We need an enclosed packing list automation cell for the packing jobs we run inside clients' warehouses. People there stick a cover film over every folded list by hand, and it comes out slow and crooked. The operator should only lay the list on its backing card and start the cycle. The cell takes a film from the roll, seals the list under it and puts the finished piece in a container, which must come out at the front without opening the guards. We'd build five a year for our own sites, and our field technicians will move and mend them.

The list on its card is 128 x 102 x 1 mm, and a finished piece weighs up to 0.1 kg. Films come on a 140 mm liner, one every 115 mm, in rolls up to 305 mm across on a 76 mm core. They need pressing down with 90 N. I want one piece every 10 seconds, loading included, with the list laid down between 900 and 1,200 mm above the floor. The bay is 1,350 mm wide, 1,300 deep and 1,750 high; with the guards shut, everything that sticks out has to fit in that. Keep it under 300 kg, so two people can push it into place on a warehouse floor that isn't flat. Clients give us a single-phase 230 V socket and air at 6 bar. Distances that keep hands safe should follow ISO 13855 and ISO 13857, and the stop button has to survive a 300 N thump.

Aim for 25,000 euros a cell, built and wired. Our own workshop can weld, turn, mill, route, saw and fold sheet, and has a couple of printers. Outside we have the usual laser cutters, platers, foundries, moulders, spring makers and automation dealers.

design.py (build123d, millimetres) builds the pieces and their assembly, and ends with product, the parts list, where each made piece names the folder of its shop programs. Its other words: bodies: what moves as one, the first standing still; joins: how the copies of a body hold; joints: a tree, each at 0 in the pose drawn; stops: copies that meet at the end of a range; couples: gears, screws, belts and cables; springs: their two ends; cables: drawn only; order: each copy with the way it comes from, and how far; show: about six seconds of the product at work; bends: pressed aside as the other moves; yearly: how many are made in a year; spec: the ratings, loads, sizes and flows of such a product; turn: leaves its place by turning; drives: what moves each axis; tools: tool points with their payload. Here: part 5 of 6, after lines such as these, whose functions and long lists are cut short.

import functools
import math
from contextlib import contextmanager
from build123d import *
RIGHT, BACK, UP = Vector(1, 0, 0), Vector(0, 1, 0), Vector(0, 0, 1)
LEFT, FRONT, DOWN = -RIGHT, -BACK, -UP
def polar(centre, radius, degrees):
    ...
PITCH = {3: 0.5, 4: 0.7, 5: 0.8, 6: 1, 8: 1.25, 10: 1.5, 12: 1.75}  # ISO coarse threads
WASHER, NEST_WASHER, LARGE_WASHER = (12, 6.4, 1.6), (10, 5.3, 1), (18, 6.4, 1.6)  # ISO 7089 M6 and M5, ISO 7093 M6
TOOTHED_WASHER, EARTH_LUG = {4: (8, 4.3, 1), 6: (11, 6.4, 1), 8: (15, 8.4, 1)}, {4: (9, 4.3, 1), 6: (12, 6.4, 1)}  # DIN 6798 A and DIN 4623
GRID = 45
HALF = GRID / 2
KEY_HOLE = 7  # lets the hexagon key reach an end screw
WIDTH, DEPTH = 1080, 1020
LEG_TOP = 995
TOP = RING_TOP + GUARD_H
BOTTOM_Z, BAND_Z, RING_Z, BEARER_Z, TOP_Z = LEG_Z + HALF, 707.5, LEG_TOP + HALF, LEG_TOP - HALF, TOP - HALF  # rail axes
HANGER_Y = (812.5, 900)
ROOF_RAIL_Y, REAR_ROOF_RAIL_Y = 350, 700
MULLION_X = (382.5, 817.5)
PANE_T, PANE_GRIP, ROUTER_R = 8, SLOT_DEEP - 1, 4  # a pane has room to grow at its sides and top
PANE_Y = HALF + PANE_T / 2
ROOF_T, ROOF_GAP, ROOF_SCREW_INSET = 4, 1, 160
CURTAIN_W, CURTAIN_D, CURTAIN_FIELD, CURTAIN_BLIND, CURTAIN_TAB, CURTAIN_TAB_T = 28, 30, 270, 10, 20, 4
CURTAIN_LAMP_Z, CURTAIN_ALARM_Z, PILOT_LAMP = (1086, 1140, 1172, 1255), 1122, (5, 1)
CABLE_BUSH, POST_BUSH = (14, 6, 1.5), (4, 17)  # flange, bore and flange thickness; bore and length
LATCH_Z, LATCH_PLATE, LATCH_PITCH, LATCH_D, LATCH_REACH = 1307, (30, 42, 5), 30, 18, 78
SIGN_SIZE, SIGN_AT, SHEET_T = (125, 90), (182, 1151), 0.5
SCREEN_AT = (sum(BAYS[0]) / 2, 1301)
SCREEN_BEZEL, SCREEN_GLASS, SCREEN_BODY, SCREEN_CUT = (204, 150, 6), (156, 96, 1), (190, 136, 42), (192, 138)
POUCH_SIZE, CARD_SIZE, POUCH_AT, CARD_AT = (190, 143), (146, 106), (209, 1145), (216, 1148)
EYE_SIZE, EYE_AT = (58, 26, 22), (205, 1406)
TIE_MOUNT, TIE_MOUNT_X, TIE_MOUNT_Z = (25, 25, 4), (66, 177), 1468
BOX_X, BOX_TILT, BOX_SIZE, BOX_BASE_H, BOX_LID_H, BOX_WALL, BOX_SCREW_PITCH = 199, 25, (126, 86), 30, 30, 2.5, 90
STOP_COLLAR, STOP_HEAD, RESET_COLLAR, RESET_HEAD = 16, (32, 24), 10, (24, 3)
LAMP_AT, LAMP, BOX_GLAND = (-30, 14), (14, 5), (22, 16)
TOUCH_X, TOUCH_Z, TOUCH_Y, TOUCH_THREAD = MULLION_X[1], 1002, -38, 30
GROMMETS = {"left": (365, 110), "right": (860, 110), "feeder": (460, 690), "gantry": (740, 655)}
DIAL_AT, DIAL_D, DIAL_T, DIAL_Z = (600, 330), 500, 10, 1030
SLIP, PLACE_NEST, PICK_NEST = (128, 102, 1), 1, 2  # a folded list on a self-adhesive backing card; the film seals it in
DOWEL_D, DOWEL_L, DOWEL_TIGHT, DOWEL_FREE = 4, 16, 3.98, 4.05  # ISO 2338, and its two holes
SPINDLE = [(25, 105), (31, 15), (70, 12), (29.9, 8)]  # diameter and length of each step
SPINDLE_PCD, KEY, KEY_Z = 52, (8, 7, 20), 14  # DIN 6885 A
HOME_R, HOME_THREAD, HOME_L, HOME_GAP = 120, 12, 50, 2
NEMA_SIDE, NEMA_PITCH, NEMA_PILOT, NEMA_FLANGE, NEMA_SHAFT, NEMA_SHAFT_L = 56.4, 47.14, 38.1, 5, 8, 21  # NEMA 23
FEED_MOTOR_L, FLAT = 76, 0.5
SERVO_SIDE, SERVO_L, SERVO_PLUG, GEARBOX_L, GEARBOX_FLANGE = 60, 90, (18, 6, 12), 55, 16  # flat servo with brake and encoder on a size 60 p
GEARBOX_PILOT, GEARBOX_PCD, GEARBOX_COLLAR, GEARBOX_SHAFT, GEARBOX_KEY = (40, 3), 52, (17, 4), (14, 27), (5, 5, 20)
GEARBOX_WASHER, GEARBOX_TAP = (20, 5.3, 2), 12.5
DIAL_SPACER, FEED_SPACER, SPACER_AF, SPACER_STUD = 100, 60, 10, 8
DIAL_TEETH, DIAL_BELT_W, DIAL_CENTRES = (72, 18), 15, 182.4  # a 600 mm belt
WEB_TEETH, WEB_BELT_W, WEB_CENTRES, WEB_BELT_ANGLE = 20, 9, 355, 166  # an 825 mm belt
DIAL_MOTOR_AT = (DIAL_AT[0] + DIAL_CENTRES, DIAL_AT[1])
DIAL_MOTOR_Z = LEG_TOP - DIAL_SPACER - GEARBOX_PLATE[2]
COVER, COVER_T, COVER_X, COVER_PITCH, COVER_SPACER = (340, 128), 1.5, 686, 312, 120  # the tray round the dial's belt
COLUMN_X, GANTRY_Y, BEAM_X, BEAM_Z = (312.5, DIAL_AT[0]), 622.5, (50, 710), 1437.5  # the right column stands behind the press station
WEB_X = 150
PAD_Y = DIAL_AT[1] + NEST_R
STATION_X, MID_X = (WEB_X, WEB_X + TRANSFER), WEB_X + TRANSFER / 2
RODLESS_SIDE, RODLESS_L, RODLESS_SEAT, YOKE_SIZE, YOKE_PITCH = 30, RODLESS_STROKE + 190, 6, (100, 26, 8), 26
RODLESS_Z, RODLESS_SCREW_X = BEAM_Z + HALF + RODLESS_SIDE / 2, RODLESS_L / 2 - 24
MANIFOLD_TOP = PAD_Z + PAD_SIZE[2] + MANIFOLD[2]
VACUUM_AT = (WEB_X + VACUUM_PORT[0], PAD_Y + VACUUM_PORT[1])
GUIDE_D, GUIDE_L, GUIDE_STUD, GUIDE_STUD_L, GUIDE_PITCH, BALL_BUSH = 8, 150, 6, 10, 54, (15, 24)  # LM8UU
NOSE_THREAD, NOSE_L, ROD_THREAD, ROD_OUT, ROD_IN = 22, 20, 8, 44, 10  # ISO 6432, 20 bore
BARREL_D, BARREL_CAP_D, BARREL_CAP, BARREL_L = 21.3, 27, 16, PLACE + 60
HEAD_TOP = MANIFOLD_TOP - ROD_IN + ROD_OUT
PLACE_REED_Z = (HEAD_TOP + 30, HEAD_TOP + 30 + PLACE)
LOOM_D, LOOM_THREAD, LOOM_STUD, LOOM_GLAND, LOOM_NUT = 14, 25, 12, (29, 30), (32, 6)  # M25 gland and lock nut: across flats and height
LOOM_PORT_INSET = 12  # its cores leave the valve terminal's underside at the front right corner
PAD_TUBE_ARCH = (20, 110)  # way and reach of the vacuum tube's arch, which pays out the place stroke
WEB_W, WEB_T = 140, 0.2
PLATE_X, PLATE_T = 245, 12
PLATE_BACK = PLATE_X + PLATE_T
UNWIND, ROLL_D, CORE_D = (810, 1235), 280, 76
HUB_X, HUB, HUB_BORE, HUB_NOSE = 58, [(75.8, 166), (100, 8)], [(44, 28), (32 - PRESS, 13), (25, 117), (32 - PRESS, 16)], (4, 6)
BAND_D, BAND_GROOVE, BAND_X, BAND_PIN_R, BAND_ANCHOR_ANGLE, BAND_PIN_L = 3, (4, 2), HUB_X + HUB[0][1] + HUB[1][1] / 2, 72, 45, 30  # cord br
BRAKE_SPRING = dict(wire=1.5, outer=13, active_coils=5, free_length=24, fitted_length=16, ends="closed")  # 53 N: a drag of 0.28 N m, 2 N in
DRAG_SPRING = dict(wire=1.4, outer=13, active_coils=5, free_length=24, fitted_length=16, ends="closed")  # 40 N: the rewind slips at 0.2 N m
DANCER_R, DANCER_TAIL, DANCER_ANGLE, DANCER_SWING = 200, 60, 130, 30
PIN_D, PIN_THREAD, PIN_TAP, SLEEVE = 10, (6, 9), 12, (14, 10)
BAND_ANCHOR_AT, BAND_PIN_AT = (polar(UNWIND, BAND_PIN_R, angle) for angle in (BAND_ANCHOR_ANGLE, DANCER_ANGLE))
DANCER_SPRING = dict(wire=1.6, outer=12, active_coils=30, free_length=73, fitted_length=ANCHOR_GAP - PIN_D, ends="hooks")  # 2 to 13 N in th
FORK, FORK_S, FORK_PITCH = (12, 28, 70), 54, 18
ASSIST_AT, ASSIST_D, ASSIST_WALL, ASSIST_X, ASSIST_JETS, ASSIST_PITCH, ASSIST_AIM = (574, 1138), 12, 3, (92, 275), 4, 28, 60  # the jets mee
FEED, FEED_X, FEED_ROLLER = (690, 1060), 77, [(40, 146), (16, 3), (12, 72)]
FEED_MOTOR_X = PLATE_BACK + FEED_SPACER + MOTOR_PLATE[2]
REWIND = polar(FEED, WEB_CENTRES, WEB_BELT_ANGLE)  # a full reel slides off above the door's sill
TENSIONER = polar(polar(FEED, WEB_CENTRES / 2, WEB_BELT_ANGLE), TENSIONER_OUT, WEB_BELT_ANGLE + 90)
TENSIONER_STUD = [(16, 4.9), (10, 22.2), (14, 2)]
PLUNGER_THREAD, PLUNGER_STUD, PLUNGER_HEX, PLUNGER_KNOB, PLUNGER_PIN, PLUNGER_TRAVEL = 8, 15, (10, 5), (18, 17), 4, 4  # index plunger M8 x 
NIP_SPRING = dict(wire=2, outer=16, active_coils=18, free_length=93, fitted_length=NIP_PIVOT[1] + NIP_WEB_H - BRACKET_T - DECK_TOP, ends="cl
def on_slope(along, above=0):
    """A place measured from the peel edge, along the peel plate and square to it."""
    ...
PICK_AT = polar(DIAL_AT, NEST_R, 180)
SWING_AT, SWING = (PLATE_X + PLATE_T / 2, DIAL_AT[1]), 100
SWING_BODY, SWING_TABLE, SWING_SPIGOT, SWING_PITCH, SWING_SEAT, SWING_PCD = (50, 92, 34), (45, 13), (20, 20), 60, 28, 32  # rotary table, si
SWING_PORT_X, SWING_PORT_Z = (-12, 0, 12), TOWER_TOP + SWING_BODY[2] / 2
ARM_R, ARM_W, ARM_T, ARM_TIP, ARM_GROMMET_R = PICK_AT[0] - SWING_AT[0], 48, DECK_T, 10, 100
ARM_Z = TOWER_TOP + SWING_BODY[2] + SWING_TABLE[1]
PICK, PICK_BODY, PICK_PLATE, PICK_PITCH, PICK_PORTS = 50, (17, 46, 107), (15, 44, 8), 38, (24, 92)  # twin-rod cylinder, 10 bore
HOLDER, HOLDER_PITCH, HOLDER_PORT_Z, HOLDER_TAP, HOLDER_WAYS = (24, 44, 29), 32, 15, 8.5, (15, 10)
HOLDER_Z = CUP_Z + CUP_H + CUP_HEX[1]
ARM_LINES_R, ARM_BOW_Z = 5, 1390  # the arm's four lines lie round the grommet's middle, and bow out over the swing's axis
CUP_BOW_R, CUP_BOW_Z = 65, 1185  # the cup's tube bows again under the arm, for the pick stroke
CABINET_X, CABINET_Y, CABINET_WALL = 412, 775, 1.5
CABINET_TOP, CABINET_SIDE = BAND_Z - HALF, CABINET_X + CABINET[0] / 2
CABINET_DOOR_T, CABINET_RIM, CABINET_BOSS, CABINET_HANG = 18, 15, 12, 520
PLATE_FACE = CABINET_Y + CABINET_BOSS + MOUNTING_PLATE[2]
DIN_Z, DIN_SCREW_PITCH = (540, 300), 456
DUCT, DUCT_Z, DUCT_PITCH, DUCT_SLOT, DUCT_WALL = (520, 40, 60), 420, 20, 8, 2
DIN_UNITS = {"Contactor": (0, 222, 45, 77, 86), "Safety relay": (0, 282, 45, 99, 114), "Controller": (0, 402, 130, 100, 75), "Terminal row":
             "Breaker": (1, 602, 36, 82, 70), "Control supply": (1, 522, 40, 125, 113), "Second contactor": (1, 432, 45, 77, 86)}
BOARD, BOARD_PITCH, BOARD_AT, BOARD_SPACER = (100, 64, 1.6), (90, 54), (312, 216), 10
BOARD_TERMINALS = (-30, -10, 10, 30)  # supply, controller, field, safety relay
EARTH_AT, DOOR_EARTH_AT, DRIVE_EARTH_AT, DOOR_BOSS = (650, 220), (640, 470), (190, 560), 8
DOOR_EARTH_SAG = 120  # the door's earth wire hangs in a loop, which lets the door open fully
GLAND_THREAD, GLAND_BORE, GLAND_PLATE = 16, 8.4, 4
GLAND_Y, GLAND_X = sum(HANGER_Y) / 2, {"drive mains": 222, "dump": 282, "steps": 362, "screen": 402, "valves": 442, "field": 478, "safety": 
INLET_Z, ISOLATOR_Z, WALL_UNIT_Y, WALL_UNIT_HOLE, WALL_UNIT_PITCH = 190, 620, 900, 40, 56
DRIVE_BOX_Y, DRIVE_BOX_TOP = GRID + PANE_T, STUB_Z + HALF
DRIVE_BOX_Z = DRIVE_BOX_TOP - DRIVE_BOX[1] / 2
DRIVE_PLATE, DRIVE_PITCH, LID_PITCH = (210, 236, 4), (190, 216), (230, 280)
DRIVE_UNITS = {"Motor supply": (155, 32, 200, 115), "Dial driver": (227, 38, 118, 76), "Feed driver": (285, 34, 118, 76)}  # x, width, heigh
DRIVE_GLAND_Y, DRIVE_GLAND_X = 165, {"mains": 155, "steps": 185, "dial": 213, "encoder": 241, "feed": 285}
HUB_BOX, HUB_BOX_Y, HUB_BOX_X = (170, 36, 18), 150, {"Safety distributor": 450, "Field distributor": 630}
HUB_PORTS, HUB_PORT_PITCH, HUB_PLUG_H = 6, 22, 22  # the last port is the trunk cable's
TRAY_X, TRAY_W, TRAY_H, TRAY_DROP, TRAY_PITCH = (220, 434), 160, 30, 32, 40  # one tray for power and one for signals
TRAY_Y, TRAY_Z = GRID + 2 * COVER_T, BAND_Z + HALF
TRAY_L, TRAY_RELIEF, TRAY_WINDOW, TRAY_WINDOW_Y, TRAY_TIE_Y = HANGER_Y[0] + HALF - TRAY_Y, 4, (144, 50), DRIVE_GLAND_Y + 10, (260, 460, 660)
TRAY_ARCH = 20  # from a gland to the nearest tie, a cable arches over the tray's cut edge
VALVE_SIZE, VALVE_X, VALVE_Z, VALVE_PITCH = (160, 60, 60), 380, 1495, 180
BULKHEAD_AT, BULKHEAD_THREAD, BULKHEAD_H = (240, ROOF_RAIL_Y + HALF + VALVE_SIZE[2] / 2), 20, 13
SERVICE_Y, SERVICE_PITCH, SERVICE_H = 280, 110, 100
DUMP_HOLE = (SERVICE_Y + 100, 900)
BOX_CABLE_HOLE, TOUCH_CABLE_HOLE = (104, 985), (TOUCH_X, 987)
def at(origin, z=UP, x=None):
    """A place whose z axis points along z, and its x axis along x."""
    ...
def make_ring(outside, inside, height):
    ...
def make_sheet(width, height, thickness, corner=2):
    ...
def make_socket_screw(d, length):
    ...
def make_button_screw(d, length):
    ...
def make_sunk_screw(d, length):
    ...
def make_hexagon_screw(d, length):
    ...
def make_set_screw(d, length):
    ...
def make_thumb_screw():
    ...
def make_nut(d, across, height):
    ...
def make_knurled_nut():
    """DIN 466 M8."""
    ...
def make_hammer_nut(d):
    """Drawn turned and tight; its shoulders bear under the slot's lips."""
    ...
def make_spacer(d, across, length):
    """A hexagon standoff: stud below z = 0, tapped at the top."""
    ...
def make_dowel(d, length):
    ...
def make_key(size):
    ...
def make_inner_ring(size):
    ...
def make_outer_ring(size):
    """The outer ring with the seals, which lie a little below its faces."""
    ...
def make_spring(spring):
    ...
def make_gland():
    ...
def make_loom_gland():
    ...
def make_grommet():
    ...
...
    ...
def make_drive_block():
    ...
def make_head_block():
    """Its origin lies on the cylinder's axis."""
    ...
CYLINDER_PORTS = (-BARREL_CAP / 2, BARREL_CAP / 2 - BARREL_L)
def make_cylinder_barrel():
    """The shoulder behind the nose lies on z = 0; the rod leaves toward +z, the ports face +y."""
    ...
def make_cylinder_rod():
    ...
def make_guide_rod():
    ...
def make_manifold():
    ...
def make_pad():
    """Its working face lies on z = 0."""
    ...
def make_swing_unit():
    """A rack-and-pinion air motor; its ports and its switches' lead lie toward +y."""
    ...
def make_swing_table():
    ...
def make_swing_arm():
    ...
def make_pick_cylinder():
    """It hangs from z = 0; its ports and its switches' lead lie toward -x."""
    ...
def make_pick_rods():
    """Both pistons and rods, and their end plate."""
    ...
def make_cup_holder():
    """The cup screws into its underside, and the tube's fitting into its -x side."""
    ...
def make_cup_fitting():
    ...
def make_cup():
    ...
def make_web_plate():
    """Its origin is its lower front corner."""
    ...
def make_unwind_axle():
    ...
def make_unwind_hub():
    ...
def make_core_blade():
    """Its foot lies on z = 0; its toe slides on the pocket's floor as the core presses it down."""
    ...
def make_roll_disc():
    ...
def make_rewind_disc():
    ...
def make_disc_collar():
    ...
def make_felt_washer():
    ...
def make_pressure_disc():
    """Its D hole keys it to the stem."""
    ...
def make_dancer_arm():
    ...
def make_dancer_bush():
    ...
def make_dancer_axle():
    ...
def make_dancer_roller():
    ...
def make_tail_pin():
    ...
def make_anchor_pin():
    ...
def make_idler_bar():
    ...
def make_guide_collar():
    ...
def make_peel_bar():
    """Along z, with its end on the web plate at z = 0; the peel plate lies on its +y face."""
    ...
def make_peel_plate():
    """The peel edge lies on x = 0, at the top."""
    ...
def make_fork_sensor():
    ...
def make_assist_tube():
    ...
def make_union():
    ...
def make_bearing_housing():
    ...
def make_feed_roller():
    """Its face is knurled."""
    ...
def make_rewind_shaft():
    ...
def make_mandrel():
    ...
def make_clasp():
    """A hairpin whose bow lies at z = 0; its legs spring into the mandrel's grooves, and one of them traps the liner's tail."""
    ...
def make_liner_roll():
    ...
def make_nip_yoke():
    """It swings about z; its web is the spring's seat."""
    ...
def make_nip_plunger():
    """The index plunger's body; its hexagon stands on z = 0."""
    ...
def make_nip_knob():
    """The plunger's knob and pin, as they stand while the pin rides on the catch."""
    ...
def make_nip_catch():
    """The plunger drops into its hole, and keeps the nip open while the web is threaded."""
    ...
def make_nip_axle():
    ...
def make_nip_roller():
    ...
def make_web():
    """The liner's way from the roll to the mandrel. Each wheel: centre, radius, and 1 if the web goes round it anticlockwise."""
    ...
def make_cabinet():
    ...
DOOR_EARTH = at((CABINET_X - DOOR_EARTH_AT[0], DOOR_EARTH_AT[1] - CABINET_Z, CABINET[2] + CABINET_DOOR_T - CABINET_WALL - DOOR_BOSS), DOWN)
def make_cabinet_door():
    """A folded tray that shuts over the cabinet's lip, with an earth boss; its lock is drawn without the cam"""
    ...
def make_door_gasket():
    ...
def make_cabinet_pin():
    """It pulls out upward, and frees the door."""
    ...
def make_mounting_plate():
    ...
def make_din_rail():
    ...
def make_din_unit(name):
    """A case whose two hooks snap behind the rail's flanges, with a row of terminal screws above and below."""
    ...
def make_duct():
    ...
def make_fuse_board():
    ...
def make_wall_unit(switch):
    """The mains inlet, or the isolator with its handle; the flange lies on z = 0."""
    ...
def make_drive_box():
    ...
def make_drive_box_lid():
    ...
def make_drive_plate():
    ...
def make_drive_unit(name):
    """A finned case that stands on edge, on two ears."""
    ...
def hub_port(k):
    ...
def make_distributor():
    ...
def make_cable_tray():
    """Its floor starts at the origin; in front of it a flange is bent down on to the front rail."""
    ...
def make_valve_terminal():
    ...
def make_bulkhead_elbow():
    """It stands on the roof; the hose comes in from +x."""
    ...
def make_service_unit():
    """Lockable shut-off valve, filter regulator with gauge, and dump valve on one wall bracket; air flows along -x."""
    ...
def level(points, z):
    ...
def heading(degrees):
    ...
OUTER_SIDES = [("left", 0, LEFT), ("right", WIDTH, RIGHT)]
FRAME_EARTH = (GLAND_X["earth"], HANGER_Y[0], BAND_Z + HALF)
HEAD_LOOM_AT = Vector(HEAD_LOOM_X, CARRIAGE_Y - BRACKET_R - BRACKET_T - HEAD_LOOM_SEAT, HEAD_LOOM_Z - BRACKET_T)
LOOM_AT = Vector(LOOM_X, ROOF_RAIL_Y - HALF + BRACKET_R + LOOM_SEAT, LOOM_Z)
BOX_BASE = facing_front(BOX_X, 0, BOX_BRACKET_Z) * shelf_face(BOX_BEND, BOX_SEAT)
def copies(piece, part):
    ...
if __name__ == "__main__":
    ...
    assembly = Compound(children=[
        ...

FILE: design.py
        *copies("Top front rail", make_top_front_rail()),  # Top front rail
        *copies("Top side rail", make_top_side_rail()),  # Top side rail
        *copies("Door stile", make_door_stile()),  # Door stile
        *copies("Door rail", make_door_rail()),  # Door rail
        *copies("Column", make_column()),  # Column
        *copies("Beam", make_beam()),  # Beam
        *copies("End cap", make_end_cap()),  # End cap
        *copies("Angle bracket", make_angle_bracket()),  # Angle bracket
        *copies("Foot plate", make_foot_plate()),  # Foot plate
        *copies("Castor", make_castor_body()),  # Castor
        *copies("Castor thumb wheel", make_castor_dial()),  # Castor thumb wheel
        *copies("Castor pad", make_castor_pad()),  # Castor pad
        *copies("Castor wheel", make_castor_wheel()),  # Castor wheel
        *copies("Front panel", make_front_panel()),  # Front panel
        *copies("Rear panel", make_rear_panel()),  # Rear panel
        *copies("Left panel", make_left_panel()),  # Left panel
        *copies("Right panel", make_right_panel()),  # Right panel
        *copies("Lower panel", make_lower_panel()),  # Lower panel
        *copies("Screen pane", make_screen_pane()),  # Screen pane
        *copies("Window pane", make_window_pane()),  # Window pane
        *copies("Right pane", make_right_pane()),  # Right pane
        *copies("Rear pane", make_rear_pane()),  # Rear pane
        *copies("Door pane", make_door_pane()),  # Door pane
        *copies("Roof", make_roof()),  # Roof
        *copies("Hood side", make_hood_side()),  # Hood side
        *copies("Hood roof", make_hood_roof()),  # Hood roof
        *copies("Hood back", make_hood_back()),  # Hood back
        *copies("Hinge post leaf", hinge_leaf(1)),  # Hinge post leaf
        *copies("Hinge door leaf", hinge_leaf(-1)),  # Hinge door leaf
        *copies("Handle", make_handle()),  # Handle
        *copies("Door switch", make_door_switch()),  # Door switch
        *copies("Door catch", make_door_catch()),  # Door catch
        *copies("Warning sign", make_sheet(*SIGN_SIZE, SHEET_T)),  # Warning sign
        *copies("Touch screen", make_screen()),  # Touch screen
        *copies("Screen glass", make_screen_glass()),  # Screen glass
        *copies("Screen clamp", make_screen_clamp()),  # Screen clamp
        *copies("Screen lamp", make_button(*PILOT_LAMP)),  # Screen lamp
        *copies("Sample pouch", make_sheet(*POUCH_SIZE, SHEET_T)),  # Sample pouch
        *copies("Sample card", make_sheet(*CARD_SIZE, SHEET_T)),  # Sample card
        *copies("Photo eye", make_eye()),  # Photo eye
        *copies("Photo eye lamp", make_eye_lamp()),  # Photo eye lamp
        *copies("Tie mount", make_tie_mount()),  # Tie mount
        *copies("Light curtain", make_curtain()),  # Light curtain
        *copies("Curtain emitter", make_curtain()),  # Curtain emitter
        *copies("Curtain lamp", make_button(*PILOT_LAMP)),  # Curtain lamp
        *copies("Curtain alarm lamp", make_button(*PILOT_LAMP)),  # Curtain alarm lamp
        *copies("Box bracket", make_box_bracket()),  # Box bracket
        *copies("Button box", make_box_base()),  # Button box
        *copies("Button box lid", make_box_lid()),  # Button box lid
        *copies("Lid screw", make_lid_screw()),  # Lid screw
        *copies("Stop collar", make_operator(STOP_COLLAR)),  # Stop collar
        *copies("Stop button", make_button(*STOP_HEAD)),  # Stop button
        *copies("Reset collar", make_operator(RESET_COLLAR)),  # Reset collar
        *copies("Reset button", make_button(*RESET_HEAD)),  # Reset button
        *copies("Fault lamp", make_button(*LAMP)),  # Fault lamp
        *copies("Touch bracket", make_touch_bracket()),  # Touch bracket
        *copies("Touch hood", make_touch_hood()),  # Touch hood
        *copies("Touch button", make_touch_button()),  # Touch button
        *copies("Touch lamp", make_button(*PILOT_LAMP)),  # Touch lamp
        *copies("Touch button nut", make_nut(TOUCH_THREAD, 36, 6)),  # Touch button nut
        *copies("Bin", make_bin()),  # Bin
        *copies("Bin runner", make_bin_runner()),  # Bin runner
        *copies("Deck", make_deck()),  # Deck
        *copies("Grommet", make_grommet()),  # Grommet
        *copies("Field distributor", make_distributor()),  # Field distributor
        *copies("Safety distributor", make_distributor()),  # Safety distributor
        *copies("Cable tray", make_cable_tray()),  # Cable tray
        *copies("Chute side", make_chute_side()),  # Chute side
        *copies("Chute wall", make_chute_wall()),  # Chute wall
        *copies("Chute ramp", make_chute_ramp()),  # Chute ramp
        *copies("Dial", make_dial()),  # Dial
        *copies("Nest", make_nest()),  # Nest
        *copies("Packing slip", make_sheet(*SLIP, 4)),  # Packing slip
        *copies("Dowel pin", make_dowel(DOWEL_D, DOWEL_L)),  # Dowel pin
        *copies("Spindle", make_spindle()),  # Spindle
        *copies("Spindle housing", make_spindle_housing()),  # Spindle housing
        *copies("Spacer sleeve", make_spacer_sleeve()),  # Spacer sleeve
        *copies("Belt cover", make_belt_cover()),  # Belt cover
        *copies("Cover standoff", make_spacer(6, SPACER_AF, COVER_SPACER)),  # Cover standoff
        *copies("Key", make_key(KEY)),  # Key
        *copies("End washer", make_end_washer()),  # End washer
        *copies("Home switch", make_home_switch()),  # Home switch
        *copies("Dial pulley", make_pulley(DIAL_TEETH[0], DIAL_BELT_W, SPINDLE[0][0], 38, KEY)),  # Dial pulley
        *copies("Motor pulley", make_pulley(DIAL_TEETH[1], DIAL_BELT_W, GEARBOX_SHAFT[0], 24, GEARBOX_KEY)),  # Motor pulley
        *copies("Dial belt", make_belt(list(zip((DIAL_AT, DIAL_MOTOR_AT), DIAL_TEETH)), DIAL_BELT_W)),  # Dial belt
        *copies("Dial motor", make_gear_motor()),  # Dial motor
        *copies("Dial motor shaft", make_gear_motor_shaft()),  # Dial motor shaft
        *copies("Gearbox plate", make_gearbox_plate()),  # Gearbox plate
        *copies("Gearbox key", make_key(GEARBOX_KEY)),  # Gearbox key
        *copies("Gearbox washer", make_ring(*GEARBOX_WASHER)),  # Gearbox washer
        *copies("Motor plate", make_motor_plate()),  # Motor plate
        *copies("Long standoff", make_spacer(6, SPACER_AF, DIAL_SPACER)),  # Long standoff
        *copies("Short standoff", make_spacer(6, SPACER_AF, FEED_SPACER)),  # Short standoff
        *copies("Inner ring 6005", make_inner_ring(6005)),  # Inner ring 6005
        *copies("Outer ring 6005", make_outer_ring(6005)),  # Outer ring 6005
        *copies("Inner ring 6002", make_inner_ring(6002)),  # Inner ring 6002
        *copies("Outer ring 6002", make_outer_ring(6002)),  # Outer ring 6002
        *copies("Inner ring 6001", make_inner_ring(6001)),  # Inner ring 6001
        *copies("Outer ring 6001", make_outer_ring(6001)),  # Outer ring 6001
        *copies("Ball rail", make_ball_rail()),  # Ball rail
        *copies("Rail block", make_rail_block()),  # Rail block
        *copies("Transfer cylinder", make_rodless_barrel()),  # Transfer cylinder
        *copies("Transfer yoke", make_rodless_yoke()),  # Transfer yoke
        *copies("Transfer reed switch", make_reed_switch()),  # Transfer reed switch
        *copies("Absorber block", make_absorber_block()),  # Absorber block
        *copies("Shock absorber", make_absorber()),  # Shock absorber
        *copies("Carriage plate", make_carriage_plate()),  # Carriage plate
        *copies("Drive link", make_drive_link()),  # Drive link
        *copies("Drive block", make_drive_block()),  # Drive block
        *copies("Loom bracket", make_loom_bracket()),  # Loom bracket
        *copies("Head loom bracket", make_head_loom_bracket()),  # Head loom bracket
        *copies("Loom gland", make_loom_gland()),  # Loom gland
        *copies("Loom nut", make_nut(LOOM_THREAD, *LOOM_NUT)),  # Loom nut
        *copies("Head block", make_head_block()),  # Head block
        *copies("Ball bush", make_ring(BALL_BUSH[0], GUIDE_D, BALL_BUSH[1])),  # Ball bush
        *copies("Place cylinder", make_cylinder_barrel()),  # Place cylinder
        *copies("Piston rod", make_cylinder_rod()),  # Piston rod
        *copies("Place reed switch", make_reed_switch()),  # Place reed switch
        *copies("Rod nut", make_nut(ROD_THREAD, 13, 4)),  # Rod nut
        *copies("Push-in fitting", make_push_in_fitting()),  # Push-in fitting
        *copies("Guide rod", make_guide_rod()),  # Guide rod
        *copies("Manifold", make_manifold()),  # Manifold
        *copies("Vacuum pad", make_pad()),  # Vacuum pad
        *copies("Swing unit", make_swing_unit()),  # Swing unit
        *copies("Swing table", make_swing_table()),  # Swing table
        *copies("Swing arm", make_swing_arm()),  # Swing arm
        *copies("Pick cylinder", make_pick_cylinder()),  # Pick cylinder
        *copies("Pick rods", make_pick_rods()),  # Pick rods
        *copies("Cup holder", make_cup_holder()),  # Cup holder
        *copies("Cup fitting", make_cup_fitting()),  # Cup fitting
        *copies("Suction cup", make_cup()),  # Suction cup
        *copies("Web plate", make_web_plate()),  # Web plate
        *copies("Unwind axle", make_unwind_axle()),  # Unwind axle
        *copies("Unwind hub", make_unwind_hub()),  # Unwind hub
        *copies("Core blade", make_core_blade()),  # Core blade
        *copies("Band pin", make_dowel(DOWEL_D, BAND_PIN_L)),  # Band pin
        *copies("Roll disc", make_roll_disc()),  # Roll disc
        *copies("Disc collar", make_disc_collar()),  # Disc collar
        *copies("Thumb screw", make_thumb_screw()),  # Thumb screw
        *copies("Film roll", make_ring(ROLL_D, CORE_D, WEB_W)),  # Film roll
        *copies("Felt washer", make_felt_washer()),  # Felt washer
        *copies("Pressure disc", make_pressure_disc()),  # Pressure disc
        *copies("Brake spring", make_spring(BRAKE_SPRING)),  # Brake spring
        *copies("Drag spring", make_spring(DRAG_SPRING)),  # Drag spring
        *copies("Knurled nut", make_knurled_nut()),  # Knurled nut
        *copies("Dancer arm", make_dancer_arm()),  # Dancer arm
        *copies("Dancer bush", make_dancer_bush()),  # Dancer bush
        *copies("Dancer axle", make_dancer_axle()),  # Dancer axle
        *copies("Dancer roller", make_dancer_roller()),  # Dancer roller
        *copies("Washer", make_ring(*WASHER)),  # Washer
        *copies("Nest washer", make_ring(*NEST_WASHER)),  # Nest washer
        *copies("Large washer", make_ring(*LARGE_WASHER)),  # Large washer
        *copies("Toothed washer M4", make_ring(*TOOTHED_WASHER[4])),  # Toothed washer M4
        *copies("Toothed washer M6", make_ring(*TOOTHED_WASHER[6])),  # Toothed washer M6
        *copies("Toothed washer M8", make_ring(*TOOTHED_WASHER[8])),  # Toothed washer M8
        *copies("Cable bush", make_cable_bush()),  # Cable bush
        *copies("Post bush", make_ring(KEY_HOLE + 0.3, *POST_BUSH)),  # Post bush
        *copies("Tail pin", make_tail_pin()),  # Tail pin
        *copies("Anchor pin", make_anchor_pin()),  # Anchor pin
        *copies("Stop sleeve", make_ring(SLEEVE[0], 0.96 * PIN_D, SLEEVE[1])),  # Stop sleeve
        *copies("Dancer spring", make_spring(DANCER_SPRING)),  # Dancer spring
        *copies("Idler bar", make_idler_bar()),  # Idler bar
        *copies("Guide collar", make_guide_collar()),  # Guide collar
        *copies("Peel bar", make_peel_bar()),  # Peel bar
        *copies("Peel plate", make_peel_plate()),  # Peel plate
        *copies("Fork sensor", make_fork_sensor()),  # Fork sensor
        *copies("Assist tube", make_assist_tube()),  # Assist tube
        *copies("Tube union", make_union()),  # Tube union
        *copies("Bearing housing", make_bearing_housing()),  # Bearing housing
        *copies("Feed roller", make_feed_roller()),  # Feed roller
        *copies("Rewind shaft", make_rewind_shaft()),  # Rewind shaft
        *copies("Web pulley", make_pulley(WEB_TEETH, WEB_BELT_W, FEED_ROLLER[2][0], 20, set_screw=True)),  # Web pulley
        *copies("Web belt", make_belt([(centre, WEB_TEETH) for centre in (FEED, REWIND, TENSIONER)], WEB_BELT_W)),  # Web belt
        *copies("Tensioner stud", make_tensioner_stud()),  # Tensioner stud
        *copies("Tensioner pulley", make_pulley(WEB_TEETH, WEB_BELT_W, TENSIONER_STUD[1][0] + 0.1, 20)),  # Tensioner pulley
        *copies("Coupling", make_coupling()),  # Coupling
        *copies("Feed motor", make_motor(FEED_MOTOR_L)),  # Feed motor
        *copies("Feed motor shaft", make_motor_shaft()),  # Feed motor shaft
        *copies("Mandrel", make_mandrel()),  # Mandrel
        *copies("Clasp", make_clasp()),  # Clasp
        *copies("Rewind disc", make_rewind_disc()),  # Rewind disc
        *copies("Liner roll", make_liner_roll()),  # Liner roll
        *copies("Nip yoke", make_nip_yoke()),  # Nip yoke
        *copies("Nip knob", make_nip_knob()),  # Nip knob
        *copies("Nip plunger", make_nip_plunger()),  # Nip plunger
        *copies("Plunger nut", make_nut(PLUNGER_THREAD, 13, 4)),  # Plunger nut
        *copies("Nip catch", make_nip_catch()),  # Nip catch
        *copies("Nip axle", make_nip_axle()),  # Nip axle
        *copies("Nip roller", make_nip_roller()),  # Nip roller
        *copies("Nip spring", make_spring(NIP_SPRING)),  # Nip spring
        *copies("Web", make_web()),  # Web
        *copies("Control cabinet", make_cabinet()),  # Control cabinet
        *copies("Cabinet door", make_cabinet_door()),  # Cabinet door
        *copies("Door gasket", make_door_gasket()),  # Door gasket
        *copies("Cabinet hinge pin", make_cabinet_pin()),  # Cabinet hinge pin
        *copies("Mounting plate", make_mounting_plate()),  # Mounting plate
        *copies("DIN rail", make_din_rail()),  # DIN rail
        *copies("Wire duct", make_duct()),  # Wire duct
        *copies("Breaker", make_din_unit("Breaker")),  # Breaker
        *copies("Control supply", make_din_unit("Control supply")),  # Control supply
        *copies("Contactor", make_din_unit("Contactor")),  # Contactor
        *copies("Second contactor", make_din_unit("Second contactor")),  # Second contactor
        *copies("Safety relay", make_din_unit("Safety relay")),  # Safety relay
        *copies("Controller", make_din_unit("Controller")),  # Controller
        *copies("Terminal row", make_din_unit("Terminal row")),  # Terminal row
        *copies("Fuse board", make_fuse_board()),  # Fuse board
        *copies("Board standoff", make_spacer(3, 5.5, BOARD_SPACER)),  # Board standoff
        *copies("Earth lug M4", make_ring(*EARTH_LUG[4])),  # Earth lug M4
        *copies("Earth lug M6", make_ring(*EARTH_LUG[6])),  # Earth lug M6
        *copies("Cable gland", make_gland()),  # Cable gland
        *copies("Mains inlet", make_wall_unit(switch=False)),  # Mains inlet
        *copies("Isolator", make_wall_unit(switch=True)),  # Isolator
        *copies("Drive box", make_drive_box()),  # Drive box
        *copies("Drive box lid", make_drive_box_lid()),  # Drive box lid
        *copies("Drive plate", make_drive_plate()),  # Drive plate
        *copies("Motor supply", make_drive_unit("Motor supply")),  # Motor supply
        *copies("Dial driver", make_drive_unit("Dial driver")),  # Dial driver
        *copies("Feed driver", make_drive_unit("Feed driver")),  # Feed driver
        *copies("Valve terminal", make_valve_terminal()),  # Valve terminal
        *copies("Bulkhead elbow", make_bulkhead_elbow()),  # Bulkhead elbow
        *copies("Bulkhead nut", make_nut(BULKHEAD_THREAD, 26, 6)),  # Bulkhead nut
        *copies("Service unit", make_service_unit()),  # Service unit
        *copies("Hammer nut M4", make_hammer_nut(4)),  # Hammer nut M4
        *copies("Hammer nut M5", make_hammer_nut(5)),  # Hammer nut M5
        *copies("Hammer nut M6", make_hammer_nut(6)),  # Hammer nut M6
        *copies("Button screw M4x6", make_button_screw(4, 6)),  # Button screw M4x6
        *copies("Button screw M4x8", make_button_screw(4, 8)),  # Button screw M4x8
        *copies("Button screw M4x10", make_button_screw(4, 10)),  # Button screw M4x10
        *copies("Button screw M4x12", make_button_screw(4, 12)),  # Button screw M4x12
        *copies("Button screw M4x16", make_button_screw(4, 16)),  # Button screw M4x16
        *copies("Button screw M4x20", make_button_screw(4, 20)),  # Button screw M4x20
        *copies("Button screw M5x10", make_button_screw(5, 10)),  # Button screw M5x10
        *copies("Button screw M5x20", make_button_screw(5, 20)),  # Button screw M5x20
        *copies("Button screw M6x12", make_button_screw(6, 12)),  # Button screw M6x12
        *copies("Button screw M6x16", make_button_screw(6, 16)),  # Button screw M6x16
        *copies("Button screw M6x20", make_button_screw(6, 20)),  # Button screw M6x20
        *copies("Button screw M8x20", make_button_screw(8, 20)),  # Button screw M8x20

        *copies("Hexagon screw M10x60", make_hexagon_screw(10, 60)),  # Hexagon screw M10x60
        *copies("Set screw M4x4", make_set_screw(4, 4)),  # Set screw M4x4
        *copies("Set screw M4x6", make_set_screw(4, 6)),  # Set screw M4x6
        *copies("Set screw M4x8", make_set_screw(4, 8)),  # Set screw M4x8
        *copies("Set screw M8x8", make_set_screw(8, 8)),  # Set screw M8x8
        *copies("Socket screw M3x6", make_socket_screw(3, 6)),  # Socket screw M3x6
        *copies("Socket screw M4x16", make_socket_screw(4, 16)),  # Socket screw M4x16
        *copies("Socket screw M4x20", make_socket_screw(4, 20)),  # Socket screw M4x20
        *copies("Socket screw M4x25", make_socket_screw(4, 25)),  # Socket screw M4x25
        *copies("Socket screw M4x35", make_socket_screw(4, 35)),  # Socket screw M4x35
        *copies("Socket screw M5x12", make_socket_screw(5, 12)),  # Socket screw M5x12
        *copies("Socket screw M5x16", make_socket_screw(5, 16)),  # Socket screw M5x16
        *copies("Socket screw M5x20", make_socket_screw(5, 20)),  # Socket screw M5x20
        *copies("Socket screw M5x25", make_socket_screw(5, 25)),  # Socket screw M5x25
        *copies("Socket screw M5x40", make_socket_screw(5, 40)),  # Socket screw M5x40
        *copies("Socket screw M6x10", make_socket_screw(6, 10)),  # Socket screw M6x10
        *copies("Socket screw M6x12", make_socket_screw(6, 12)),  # Socket screw M6x12
        *copies("Socket screw M6x16", make_socket_screw(6, 16)),  # Socket screw M6x16
        *copies("Socket screw M6x20", make_socket_screw(6, 20)),  # Socket screw M6x20
        *copies("Socket screw M6x25", make_socket_screw(6, 25)),  # Socket screw M6x25
        *copies("Socket screw M8x20", make_socket_screw(8, 20)),  # Socket screw M8x20
        *copies("Socket screw M8x25", make_socket_screw(8, 25)),  # Socket screw M8x25
        *copies("Socket screw M8x45", make_socket_screw(8, 45)),  # Socket screw M8x45
        *copies("Sunk screw M4x10", make_sunk_screw(4, 10)),  # Sunk screw M4x10
        *copies("Sunk screw M4x12", make_sunk_screw(4, 12)),  # Sunk screw M4x12
        *copies("Sunk screw M4x20", make_sunk_screw(4, 20)),  # Sunk screw M4x20
        *copies("Sunk screw M5x16", make_sunk_screw(5, 16)),  # Sunk screw M5x16
        *copies("Sunk screw M6x20", make_sunk_screw(6, 20)),  # Sunk screw M6x20
        *copies("Sunk screw M8x25", make_sunk_screw(8, 25)),  # Sunk screw M8x25
    ])


# ================================================================ cables, tubes and hoses
def route(d, finish, *corners):
    """Straight runs between corners on the frame, with round bends of four diameters."""
    corners = [Vector(corner) for corner in corners]
    ways = [(b - a).normalized() for a, b in zip(corners, corners[1:])]
    through = [(corners[0], ways[0])]
    for corner, before, after in zip(corners[1:], ways, ways[1:]):
        half = math.radians(before.get_angle(after) / 2)
        reach, inset = 4 * d * math.tan(half), 4 * d * (1 / math.cos(half) - 1)
        through += [(corner - reach * before, before), (corner + inset * (after - before).normalized(), before + after), (corner + reach * after, after)]
    return hang(d, finish, *[("frame", point, way) for point, way in through + [(corners[-1], ways[-1])]])


def hang(d, finish, *through):
    return {"d": d, "finish": finish, "through": [[body, [round(v, 2) for v in point], [round(v, 4) for v in Vector(way).normalized()]] for body, point, way in through]}


GREY_CABLE, BLACK_CABLE, BLUE_WIRE, EARTH_WIRE, AIR_TUBE, CLEAR_TUBE = "grey plastic", "black rubber", "blue plastic", "green plastic", "#2f6fc0 plastic", "#d9dbd6 plastic"
SAFETY_CABLE, BRAKE_CORD = "yellow plastic", "#2e8b57 rubber"


def terminal(name, side, y, shift=0):
    """A terminal in the top (1) or the bottom (-1) of a unit on a DIN rail."""
    row, x, _, height, _ = DIN_UNITS[name]
    return x + shift, y, DIN_Z[row] + side * height / 2


def bridge(d, finish, start, end, z):
    """From one terminal up or down to a height, along, and on to the other."""
    return route(d, finish, start, (*start[:2], z), (*end[:2], z), end)


def cabinet_wiring():
    inside = CABINET_SIDE - 30
    board_y, board_top = PLATE_FACE + BOARD_SPACER + 6, BOARD_AT[1] + BOARD[1] / 2 - 2
    board = [(BOARD_AT[0] - x, board_y, board_top) for x in BOARD_TERMINALS]
    breaker, earth_x, row_top = terminal("Breaker", 1, 835, 8), GLAND_X["earth"], terminal("Terminal row", 1, GLAND_Y)[2]
    return [
        route(5, BLACK_CABLE, (inside, WALL_UNIT_Y, INLET_Z + 6), (inside - 30, WALL_UNIT_Y, INLET_Z + 6), (inside - 30, WALL_UNIT_Y, ISOLATOR_Z - 8), (inside, WALL_UNIT_Y, ISOLATOR_Z - 8)),
        route(5, BLACK_CABLE, (inside, WALL_UNIT_Y, ISOLATOR_Z + 8), (inside - 40, WALL_UNIT_Y, ISOLATOR_Z + 8), (inside - 40, WALL_UNIT_Y, 380), (*breaker[:2], 380), breaker),
        route(3, EARTH_WIRE, (inside, WALL_UNIT_Y, INLET_Z - 8), (EARTH_AT[0], WALL_UNIT_Y, INLET_Z - 8), (EARTH_AT[0], PLATE_FACE + 2, INLET_Z - 8), (EARTH_AT[0], PLATE_FACE + 2, EARTH_AT[1] - 4)),
        route(4, EARTH_WIRE, (earth_x, GLAND_Y, row_top), (earth_x, GLAND_Y, FRAME_EARTH[2] + 2.5), (earth_x, FRAME_EARTH[1] + 6, FRAME_EARTH[2] + 2.5)),
        hang(3, EARTH_WIRE, ("frame", terminal("Terminal row", -1, GLAND_Y, earth_x - DIN_UNITS["Terminal row"][1]), DOWN), ("frame", (earth_x + 5, 915, DOOR_EARTH_AT[1] - DOOR_EARTH_SAG), BACK),
             ("cabinet door", (DOOR_EARTH_AT[0], CABINET_Y + DOOR_EARTH.position.Z - 2, DOOR_EARTH_AT[1] - 4), UP + 0.3 * BACK)),
        bridge(5, BLACK_CABLE, terminal("Breaker", -1, 830), terminal("Control supply", -1, 830), 205),
        bridge(5, BLACK_CABLE, terminal("Breaker", 1, 822), terminal("Second contactor", 1, 822, 10), DUCT_Z),
        bridge(5, BLACK_CABLE, terminal("Second contactor", 1, 822, -10), terminal("Contactor", -1, 822), DUCT_Z),
        bridge(3, BLUE_WIRE, terminal("Safety relay", -1, 856, 12), terminal("Second contactor", 1, 856), 385),
        bridge(3, BLUE_WIRE, terminal("Control supply", 1, board_y), board[0], DUCT_Z - 8),
        bridge(3, BLUE_WIRE, board[1], terminal("Controller", -1, board_y), DUCT_Z),
        bridge(3, BLUE_WIRE, board[2], terminal("Terminal row", -1, board_y + 12, -10), DUCT_Z + 8),
        route(3, BLUE_WIRE, board[3], terminal("Safety relay", -1, board_y)),
        bridge(3, BLUE_WIRE, terminal("Safety relay", -1, 835), terminal("Contactor", -1, 835, 10), 465),
        bridge(6, GREY_CABLE, terminal("Terminal row", -1, 830), terminal("Controller", -1, 830, 40), 462),
        bridge(4, GREY_CABLE, terminal("Terminal row", -1, 843, 10), terminal("Safety relay", -1, 843), DUCT_Z)]


def in_tray(d):
    """The height of a cable that lies in a tray."""
    return TRAY_Z + COVER_T + d / 2


def drive_wiring():
    def port(name, side, y, shift=0):
        x, _, height, _ = DRIVE_UNITS[name]
        return x + shift, y, DRIVE_BOX_Z + side * height / 2

    def out_of_box(name, gland, z):
        x, y, top = port(name, 1, 135, DRIVE_GLAND_X[gland] - DRIVE_UNITS[name][0])
        return [(x, y, top), (x, y, top + 16), (x, DRIVE_GLAND_Y, top + 60), (x, DRIVE_GLAND_Y, z)]

    def to_drive_box(d, start, lane, gland):
        """From the cabinet along the power tray, to the place over a gland."""
        x = DRIVE_GLAND_X[gland]
        return [start, *level([start[:2], *[(lane, GLAND_Y)] * (lane != start[0])], in_tray(d) + TRAY_ARCH),
                *level([(lane, TRAY_TIE_Y[-1]), (lane, 420), (x, 300), (x, TRAY_TIE_Y[0])], in_tray(d)), (x, DRIVE_GLAND_Y, in_tray(d) + TRAY_ARCH)]

    plug_x, plug_reach, servo_y = FEED_MOTOR_X + FEED_MOTOR_L - 10, NEMA_SIDE / 2 + 6, DIAL_MOTOR_AT[1] - SERVO_SIDE / 2 - SERVO_PLUG[1]
    steps, riser, feed_x = port("Dial driver", 1, 115, -7), (GROMMETS["feeder"][0], GROMMETS["feeder"][1] + 5), DRIVE_GLAND_X["feed"]
    cables = [
        route(7, BLACK_CABLE, *to_drive_box(7, terminal("Contactor", 1, GLAND_Y), GLAND_X["drive mains"], "mains"), port("Motor supply", 1, DRIVE_GLAND_Y)),
        route(6, GREY_CABLE, *to_drive_box(6, terminal("Controller", 1, GLAND_Y, -40), 256, "steps"), (DRIVE_GLAND_X["steps"], DRIVE_GLAND_Y, 590), (*steps[:2], 590), steps),
        bridge(3, EARTH_WIRE, port("Motor supply", 1, 90), (DRIVE_EARTH_AT[0], DRIVE_BOX_Y + CABINET_BOSS + DRIVE_PLATE[2] + 2, DRIVE_EARTH_AT[1] + 4), 605),
        bridge(4, GREY_CABLE, port("Dial driver", 1, 90), port("Feed driver", 1, 90), 575),
        bridge(4, BLACK_CABLE, port("Motor supply", -1, 120), port("Dial driver", -1, 120), 360),
        bridge(4, BLACK_CABLE, port("Motor supply", -1, 100), port("Feed driver", -1, 100), 355),
        route(6, BLACK_CABLE, *out_of_box("Feed driver", "feed", in_tray(6) + TRAY_ARCH), (feed_x, TRAY_TIE_Y[0], in_tray(6)), (feed_x, riser[1] - 60, in_tray(6)), (feed_x, riser[1], 790), (*riser, 790), (*riser, FEED[1]),
              (riser[0], FEED[0] + 90, FEED[1]), (plug_x, FEED[0] + 90, FEED[1]), (plug_x, FEED[0] + plug_reach, FEED[1]))]
    for k, (gland, finish, plug) in enumerate(zip(("encoder", "dial"), (GREY_CABLE, BLACK_CABLE), SERVO_PLUG_Z)):
        z, x = TRAY_Z + TRAY_H + 4 + 7 * k, DIAL_MOTOR_AT[0]  # they lie across both trays
        cables.append(route(6, finish, *out_of_box("Dial driver", gland, z), (x - 60, DRIVE_GLAND_Y, z), (x, DRIVE_GLAND_Y + 60, DIAL_MOTOR_Z + plug), (x, servo_y, DIAL_MOTOR_Z + plug)))
    return cables


def field_wiring():
    def to_port(box, k, z):
        x = HUB_BOX_X[f"{box} distributor"] + hub_port(k)
        return [(x, HUB_BOX_Y, z), (x, HUB_BOX_Y, LEG_TOP - HUB_BOX[2] - HUB_PLUG_H)]

    def down(grommet, degrees, high, low):
        return level([polar(GROMMETS[grommet], 7, degrees)], high) + level([polar(GROMMETS[grommet], 7, degrees)], low)

    def out_of_cabinet(name, gland, z):
        return [terminal(name, 1, GLAND_Y, GLAND_X[gland] - DIN_UNITS[name][1]), (GLAND_X[gland], GLAND_Y, z)]

    def into_tray(name, gland, d):
        return [*out_of_cabinet(name, gland, in_tray(d) + TRAY_ARCH), (GLAND_X[gland], TRAY_TIE_Y[-1], in_tray(d))]

    gland = [(BOX_BASE * Pos(-BOX_SIZE[0] / 2 - s, *BOX_GLAND)).position for s in (0, BOX_X - BOX_SIZE[0] / 2 - BOX_CABLE_HOLE[0])]
    hole_x, hole_z = BOX_CABLE_HOLE
    screen, valves, solenoid = down("left", 90, SCREEN_AT[1], 795), down("gantry", 0, 1500, TRAY_Z + 3.5), (WIDTH + 26, SERVICE_Y - 42)
    valve_side, valve_y, side_x = VALVE_X + VALVE_SIZE[0] / 2, ROOF_RAIL_Y + HALF + 18, WIDTH - GRID - 2
    fork, fork_riser = on_slope(FORK_S), down("feeder", 270, on_slope(FORK_S)[1], 935)
    cables = [
        route(6, GREY_CABLE, *into_tray("Controller", "screen", 6), (GLAND_X["screen"], screen[0][1], in_tray(6)), (GLAND_X["screen"], screen[0][1], 795), screen[1][:2] + (850,), screen[0],
              (SCREEN_AT[0], screen[0][1], SCREEN_AT[1]), (SCREEN_AT[0], PANE_Y - PANE_T + SCREEN_BODY[2], SCREEN_AT[1])),
        route(7, GREY_CABLE, *out_of_cabinet("Controller", "valves", TRAY_Z + 3.5), *level([(GLAND_X["valves"] + 30, HANGER_Y[1] - 4), (valves[0][0], HANGER_Y[1] - 4)], TRAY_Z + 3.5), *valves[::-1],
              (valves[0][0], valve_y, 1500), (valve_side, valve_y, 1500)),
        route(7, GREY_CABLE, *into_tray("Terminal row", "field", 7), (GLAND_X["field"], 210, in_tray(7)), (GLAND_X["field"], 210, 860), *to_port("Field", 5, 860)),
        route(8, SAFETY_CABLE, *into_tray("Terminal row", "safety", 8), *to_port("Safety", 5, in_tray(8))),
        route(4, BLACK_CABLE, *out_of_cabinet("Safety relay", "dump", TRAY_Z + 2), *level([(GLAND_X["dump"], HANGER_Y[1] + 12), (side_x, HANGER_Y[1] + 12), (side_x, DUMP_HOLE[0])], TRAY_Z + 2),
              (side_x, *DUMP_HOLE), (solenoid[0], *DUMP_HOLE), (*solenoid, DUMP_HOLE[1]), (*solenoid, BAND_Z + SERVICE_H + 50)),
        route(5, GREY_CABLE, *gland, (hole_x, gland[1].Y, hole_z), (hole_x, 46, hole_z), (hole_x, 46, 930), (hole_x, 290, 930), (350, 290, 930), *to_port("Safety", 1, 930)),
        route(4, BLACK_CABLE, (TOUCH_X, TOUCH_Y + TOUCH_THREAD / 2, TOUCH_CABLE_HOLE[1]), (TOUCH_X, HUB_BOX_Y - 40, TOUCH_CABLE_HOLE[1]), (TOUCH_X, HUB_BOX_Y - 40, 935), *to_port("Field", 3, 935)),
        route(4, BLACK_CABLE, (MULLION_X[0] - 6, GRID + CURTAIN_D, 1090), *down("left", 0, 1090, 920), *to_port("Safety", 0, 920)),
        route(4, BLACK_CABLE, (MULLION_X[1] + 6, GRID + CURTAIN_D, 1090), *down("right", 180, 1090, 920), (HUB_BOX_X["Field distributor"], 70, 920), *to_port("Safety", 4, 920)),
        route(3, BLACK_CABLE, (*HOME_AT, DIAL_Z - 6 - HOME_GAP - HOME_L), (*HOME_AT, 915), (HOME_AT[0], 230, 915), *to_port("Field", 1, 915)),
        route(3, BLACK_CABLE, (PLATE_X, *fork), (PLATE_BACK + 18, *fork), (PLATE_BACK + 18, fork_riser[0][1], fork[1]), *fork_riser, (440, 240, 935), *to_port("Field", 2, 935)),
        route(3, BLACK_CABLE, (EYE_AT[0] - EYE_SIZE[0] / 2, PANE_Y + 8, EYE_AT[1]), (EYE_AT[0] - 60, PANE_Y + 8, EYE_AT[1]), (EYE_AT[0] - 60, PANE_Y + 8, TIE_MOUNT_Z), (TIE_MOUNT_X[1] + 30, PANE_Y + 8, TIE_MOUNT_Z),
              (TIE_MOUNT_X[1] + 30, 103, TIE_MOUNT_Z), *down("left", 270, TIE_MOUNT_Z, 895), *to_port("Field", 0, 895))]
    for (side, x, outward), degrees, port in zip(OUTER_SIDES, (180, 0), (2, 3)):
        inside, y, z = x - (GRID + 10) * outward.X, GRID + 11, 1025  # they run along the sill, in front of the chute
        cables.append(route(3, BLACK_CABLE, (x, HALF, LATCH_Z), (inside, HALF, LATCH_Z), (inside, y, LATCH_Z), (inside, y, z), (GROMMETS[side][0] + 25 * outward.X, y, z), *down(side, degrees, z, 908), *to_port("Safety", port, 908)))
    return cables


def air_lines():
    side, low, rear = VALVE_X + VALVE_SIZE[0] / 2, VALVE_Z - VALVE_SIZE[1] / 2, ROOF_RAIL_Y + HALF
    outlet = (WIDTH + 26, SERVICE_Y - 63, BAND_Z + SERVICE_H)
    lines = [
        hang(12, "#e6d9ae plastic", ("frame", outlet, FRONT), ("frame", (WIDTH + 20, 90, 880), (-0.1, -1, 1.2)), ("frame", (WIDTH + 8, -4, 1015), (-0.4, -0.4, 1)),
             ("frame", (1050, -12, 1070), (-3, 0, 4)), ("frame", (786, -12, 1362), (-1, 0, 0.93)), ("frame", (556, -8, 1538), (-1, 0.3, 0.35)), ("frame", (440, 90, 1542), (-0.5, 1, 0)),
             ("frame", (380, 320, 1541), (-0.3, 1, 0)), ("frame", (BULKHEAD_AT[0] + 32, BULKHEAD_AT[1], TOP + ROOF_T + BULKHEAD_H), LEFT)),
        route(8, AIR_TUBE, (*BULKHEAD_AT, TOP + ROOF_T - 16), (*BULKHEAD_AT, 1482), (VALVE_X - VALVE_SIZE[0] / 2, BULKHEAD_AT[1], 1482)),
        route(6, AIR_TUBE, (side, rear + 8, 1475), (830, rear + 8, 1475), (830, 670, 1475), (830, 670, ASSIST_AT[1]), (370, 670, ASSIST_AT[1]), (370, *ASSIST_AT), (ASSIST_X[1] + 19, *ASSIST_AT))]
    for k, y in enumerate(RODLESS_PORTS):
        turn_x, start_y = 740 + 15 * k, rear + 50 - 12 * k
        lines.append(route(6, AIR_TUBE, (side, start_y, RODLESS_Z), (turn_x, start_y, RODLESS_Z), (turn_x, GANTRY_Y + y, RODLESS_Z), (MID_X + RODLESS_L / 2, GANTRY_Y + y, RODLESS_Z)))
    for k, x in enumerate(STATION_X):
        z, y = 1515 + 5 * k, GANTRY_Y + 44 - 6 * k
        lines.append(route(3, BLACK_CABLE, (side, rear + 30, z), (725, rear + 30, z), (725, y, z), (x, y, z), (x, y, RODLESS_Z), (x, GANTRY_Y + RODLESS_SIDE / 2 + 6, RODLESS_Z)))
    return lines


def head_loom():
    """Three tubes and two switch leads in one wrapped loom, clamped at both ends; only the loom flexes as the carriage runs."""
    start, end = LOOM_AT + LOOM_STUD * UP, HEAD_LOOM_AT + LOOM_STUD * UP
    outlet = Vector(VALVE_X + VALVE_SIZE[0] / 2 - LOOM_PORT_INSET, ROOF_RAIL_Y + HALF + LOOM_PORT_INSET, VALVE_Z - VALVE_SIZE[1] / 2)
    lines = [hang(LOOM_D, BLACK_CABLE, ("frame", start, DOWN), ("frame", LOOM_AT + LOOM_GLAND[1] * DOWN, DOWN), ("carriage", HEAD_LOOM_AT + LOOM_GLAND[1] * DOWN, UP), ("carriage", end, UP))]
    ports = [Vector(WEB_X, PAD_Y - BARREL_CAP_D / 2 - 16, HEAD_TOP - z) for z in CYLINDER_PORTS]
    reeds = [Vector(WEB_X, PAD_Y - BARREL_D / 2 - 6, z) for z in PLACE_REED_Z]
    # Each core: diameter, finish, its place in the loom, the way and reach of its arch over the bracket's edge, and its end
    cores = [(6, AIR_TUBE, 120, (185, 56), ("carriage", ports[0], BACK)), (6, AIR_TUBE, 240, (215, 50), ("carriage", ports[1], BACK)), (6, CLEAR_TUBE, 0, PAD_TUBE_ARCH, ("pad", (*VACUUM_AT, MANIFOLD_TOP + 16), DOWN)),
             (3, BLACK_CABLE, 60, (165, 48), ("carriage", reeds[0], BACK)), (3, BLACK_CABLE, 180, (175, 38), ("carriage", reeds[1], BACK))]
    for d, finish, degrees, (way, reach), last in cores:
        aside, over = Vector(*polar((0, 0), (LOOM_D - d) / 2, degrees)), Vector(*polar((0, 0), 1, way))
        lines.append(hang(d, finish, ("frame", outlet + 2 * aside, DOWN), ("frame", start + aside, DOWN)))
        lines.append(hang(d, finish, ("carriage", end + aside, UP), ("carriage", end + aside + reach / 2 * (over + UP), over), ("carriage", end + aside + reach * over, DOWN), last))
    return lines


def unloader_lines():
    low, rear = VALVE_Z - VALVE_SIZE[1] / 2, ROOF_RAIL_Y + HALF
    lines = []
    for k, (x, d, finish) in enumerate(zip(SWING_PORT_X, (4, 3, 4), (AIR_TUBE, BLACK_CABLE, AIR_TUBE))):
        start, x, y = VALVE_X - VALVE_SIZE[0] / 2 + 6 + 10 * k, SWING_AT[0] + x, rear + 26
        lines.append(route(d, finish, (start, y, low), (start, y, low - 40), (x, y, ARM_Z + 60), (x, y, SWING_PORT_Z), (x, SWING_AT[1] + SWING_BODY[1] / 2, SWING_PORT_Z)))
    face = Vector(*PICK_AT, ARM_Z) + PICK_BODY[0] / 2 * LEFT
    ends = [(4, AIR_TUBE, "arm", face + PICK_PORTS[0] * DOWN), (3, BLACK_CABLE, "arm", face + sum(PICK_PORTS) / 2 * DOWN), (6, CLEAR_TUBE, "cup", (PICK_AT[0] - HOLDER[0] / 2 - 16, PICK_AT[1], HOLDER_Z + HOLDER_PORT_Z)),
            (4, AIR_TUBE, "arm", face + PICK_PORTS[1] * DOWN)]
    for k, (d, finish, body, point) in enumerate(ends):
        bow, hole = (polar((SWING_AT[0] + r, SWING_AT[1]), ARM_LINES_R, 90 * k) for r in (0, ARM_GROMMET_R))
        stroke_bow = [("arm", (SWING_AT[0] + CUP_BOW_R, SWING_AT[1], CUP_BOW_Z), DOWN)] if body == "cup" else []
        lines.append(hang(d, finish, ("frame", (VALVE_X - 46 + 9 * k, rear + 8, low), DOWN), ("arm", (*bow, ARM_BOW_Z), DOWN),
                          ("arm", (*hole, ARM_Z + ARM_T + 10), DOWN), ("arm", (*hole, ARM_Z), DOWN), *stroke_bow, (body, point, RIGHT)))
    return lines


def brake_cord():
    """A round polyurethane cord with an eye at each end. The dancer draws it tight round the hub's flange as it falls back, with 0.7 N m more, and lets it go when the web pulls."""
    r = HUB[1][0] / 2 - BAND_GROOVE[1] + BAND_D / 2
    lean = math.degrees(math.acos(r / BAND_PIN_R))
    first, last = BAND_ANCHOR_ANGLE + 360 - lean, DANCER_ANGLE + lean
    wrap = [("frame", (BAND_X, *polar(UNWIND, r, angle)), heading(angle - 90)) for angle in (first + (last + DANCER_SWING - first) * k / 4 for k in range(5))]
    return [hang(BAND_D, BRAKE_CORD, ("frame", (BAND_X, *polar(BAND_ANCHOR_AT, DOWEL_D / 2, first - 90)), heading(first - 90)), *wrap,
                 ("dancer", (BAND_X, *polar(BAND_PIN_AT, DOWEL_D / 2, last + 90)), heading(last - 90)))]


# ================================================================ pieces
PROFILE, PLATE, BRIGHT = ("aluminium 6063-T6", "anodised aluminium"), ("aluminium 6061-T6", "aluminium"), ("steel C45", "blackened steel")
CLEAR_PC, FILMED_PC, STAINLESS = ("PC", "clear"), ("PC", "#a9a7ad plastic"), ("stainless steel 304", "stainless steel")
MADE = {
    PROFILE: ["Leg", "Long rail", "Side rail", "Band side rail", "Side bearer", "Cross rail", "Stub rail", "Shelf front", "Shelf arm", "Shelf back", "Shelf side", "Ring rail", "Ring side rail",
              "Guard post", "Mullion", "Top front rail", "Top side rail", "Door stile", "Door rail", "Column", "Beam", "Angle bracket"],
    CLEAR_PC: ["Screen pane", "Window pane", "Right pane", "Door pane", "Roof", "Hood side", "Hood roof", "Hood back", "Chute side", "Chute wall", "Chute ramp"],
    FILMED_PC: ["Front panel", "Rear panel", "Left panel", "Right panel", "Lower panel"],
    ("PC", "#d8d6d2 plastic"): ["Rear pane"],
    PLATE: ["Dial", "Spindle housing", "Motor plate", "Absorber block", "Carriage plate", "Drive link", "Head block", "Manifold", "Web plate", "Unwind hub", "Disc collar", "Dancer arm", "Guide collar", "Peel bar", "Bearing housing",
            "Gearbox plate", "Swing arm", "Cup holder"],
    ("aluminium 6061-T6", "dark bronze anodised aluminium"): ["Deck"],
    ("aluminium 6061-T6", "black paint"): ["Foot plate"],
    ("acetal (POM)", "black plastic"): ["Nest", "Bin runner", "Mandrel", "Drive block"],
    ("acetal (POM)", "white plastic"): ["Vacuum pad", "Dancer roller", "Roll disc", "Rewind disc"],
    BRIGHT: ["Spindle", "Spacer sleeve", "End washer", "Unwind axle", "Rewind shaft", "Feed roller", "Tail pin", "Anchor pin"],
    ("hardened shaft steel", "steel"): ["Guide rod"],
    ("stainless steel 303", "stainless steel"): ["Dancer axle", "Idler bar", "Nip axle"],
    STAINLESS: ["Assist tube", "Peel plate", "Pressure disc", "Nip yoke", "Nip catch", "Loom bracket", "Head loom bracket"],
    ("stainless spring steel 301", "stainless steel"): ["Core blade", "Clasp"],
    ("steel DC01", "black paint"): ["Box bracket", "Touch bracket"],
    ("galvanised steel DX51D", "zinc steel"): ["Belt cover"],
    ("aluminium 5052-H32", "aluminium"): ["Mounting plate", "Drive plate", "Cable tray"],
    ("felt", "grey felt"): ["Felt washer"],
    ("spring steel", "steel"): ["Brake spring", "Drag spring", "Dancer spring", "Nip spring"],
    ("FR4", "green plastic"): ["Fuse board"]}


def thread(male, d, start, end, pitch=None):
    return {"male": male, "d": d, "pitch": pitch or PITCH[d], "from": list(start), "to": list(end)}


def tapped(d, places, depth, pitch=None):
    """Tapped holes that go down from these places."""
    return [thread(False, d, p.position, (p * Pos(Z=-depth)).position, pitch) for p in places]


def stud(d, low, high, pitch=None):
    return [thread(True, d, (0, 0, high), (0, 0, low), pitch)]


def standoff_threads(d, length):
    return stud(d, -SPACER_STUD, 0) + tapped(d, [Pos(Z=length)], 2.2 * d)


def enclosure_threads(size, bosses, glands):
    return tapped(6, [Pos(x, y, CABINET_BOSS) for x, y in grid((0, 0), *bosses)], CABINET_BOSS - 1) + tapped(GLAND_THREAD, [at((x, size[1] / 2, z), BACK) for x, z in glands], GLAND_PLATE, 1.5)


def bought(name, finish, grams, material=None, **more):
    return {"bought": name, "finish": finish, "grams": grams, **({"material": material} if material else {}), **more}


BLACK, GREY, CABINET_GREY, YELLOW, RED, BLUE, GREEN = "black plastic", "#8d9092 plastic", "#b9b7b0 paint", "#e2b90f plastic", "#c8201c plastic", "#2050d0 plastic", "#3fae49 plastic"
CASTOR = "levelling castor, 80 high, M12 stem, 250 kg"
HINGE = "hinge for 45 profile, glass-filled nylon, steel pin"
SCREEN = "7 inch touch screen, 24 V 8 W"
EYE = "photoelectric sensor 24 V with indicator lamp"
STATION = "control station with emergency stop, 2 NC, reset button, 1 NO, and fault lamp, 24 V"
TOUCH = "optical touch button 24 V, M30 base, with field cover"
RODLESS = "rodless air cylinder 20 x 460, 188 N at 6 bar, with two reed switches"
CYLINDER = "round air cylinder 20 x 100, magnetic piston, 188 N at 6 bar, with two reed switches"
BALL_RAIL = "profile rail 15 x 540 with ball block"
DIAL_MOTOR = "servo motor 48 V 100 W, 0.32 N m, with absolute encoder and 0.35 N m spring brake, on a 10:1 planetary gearbox, size 60, 10 arcmin, 500 N radial load"
FEED_MOTOR = "hybrid stepper with plug, NEMA 23 flange, 76 long, 1.9 N m, 2.8 A"
CURTAIN, EMITTER = (f"safety light curtain {end}, type 4, 24 V, 14 resolution, 270 field" for end in ("receiver", "emitter"))
SWING_UNIT = "air rotary actuator with table, rack-and-pinion cylinder, size 10, set to 100 degrees, 1.07 N m at 6 bar, with shock absorbers and two reed switches on one lead"
PICK_CYLINDER = "twin-rod air cylinder 10 x 50, 94 N at 6 bar, with two reed switches on one lead"
CUP = "bellows suction cup 30 mm, 1.5 folds, silicone, G1/8 male, 24 N"
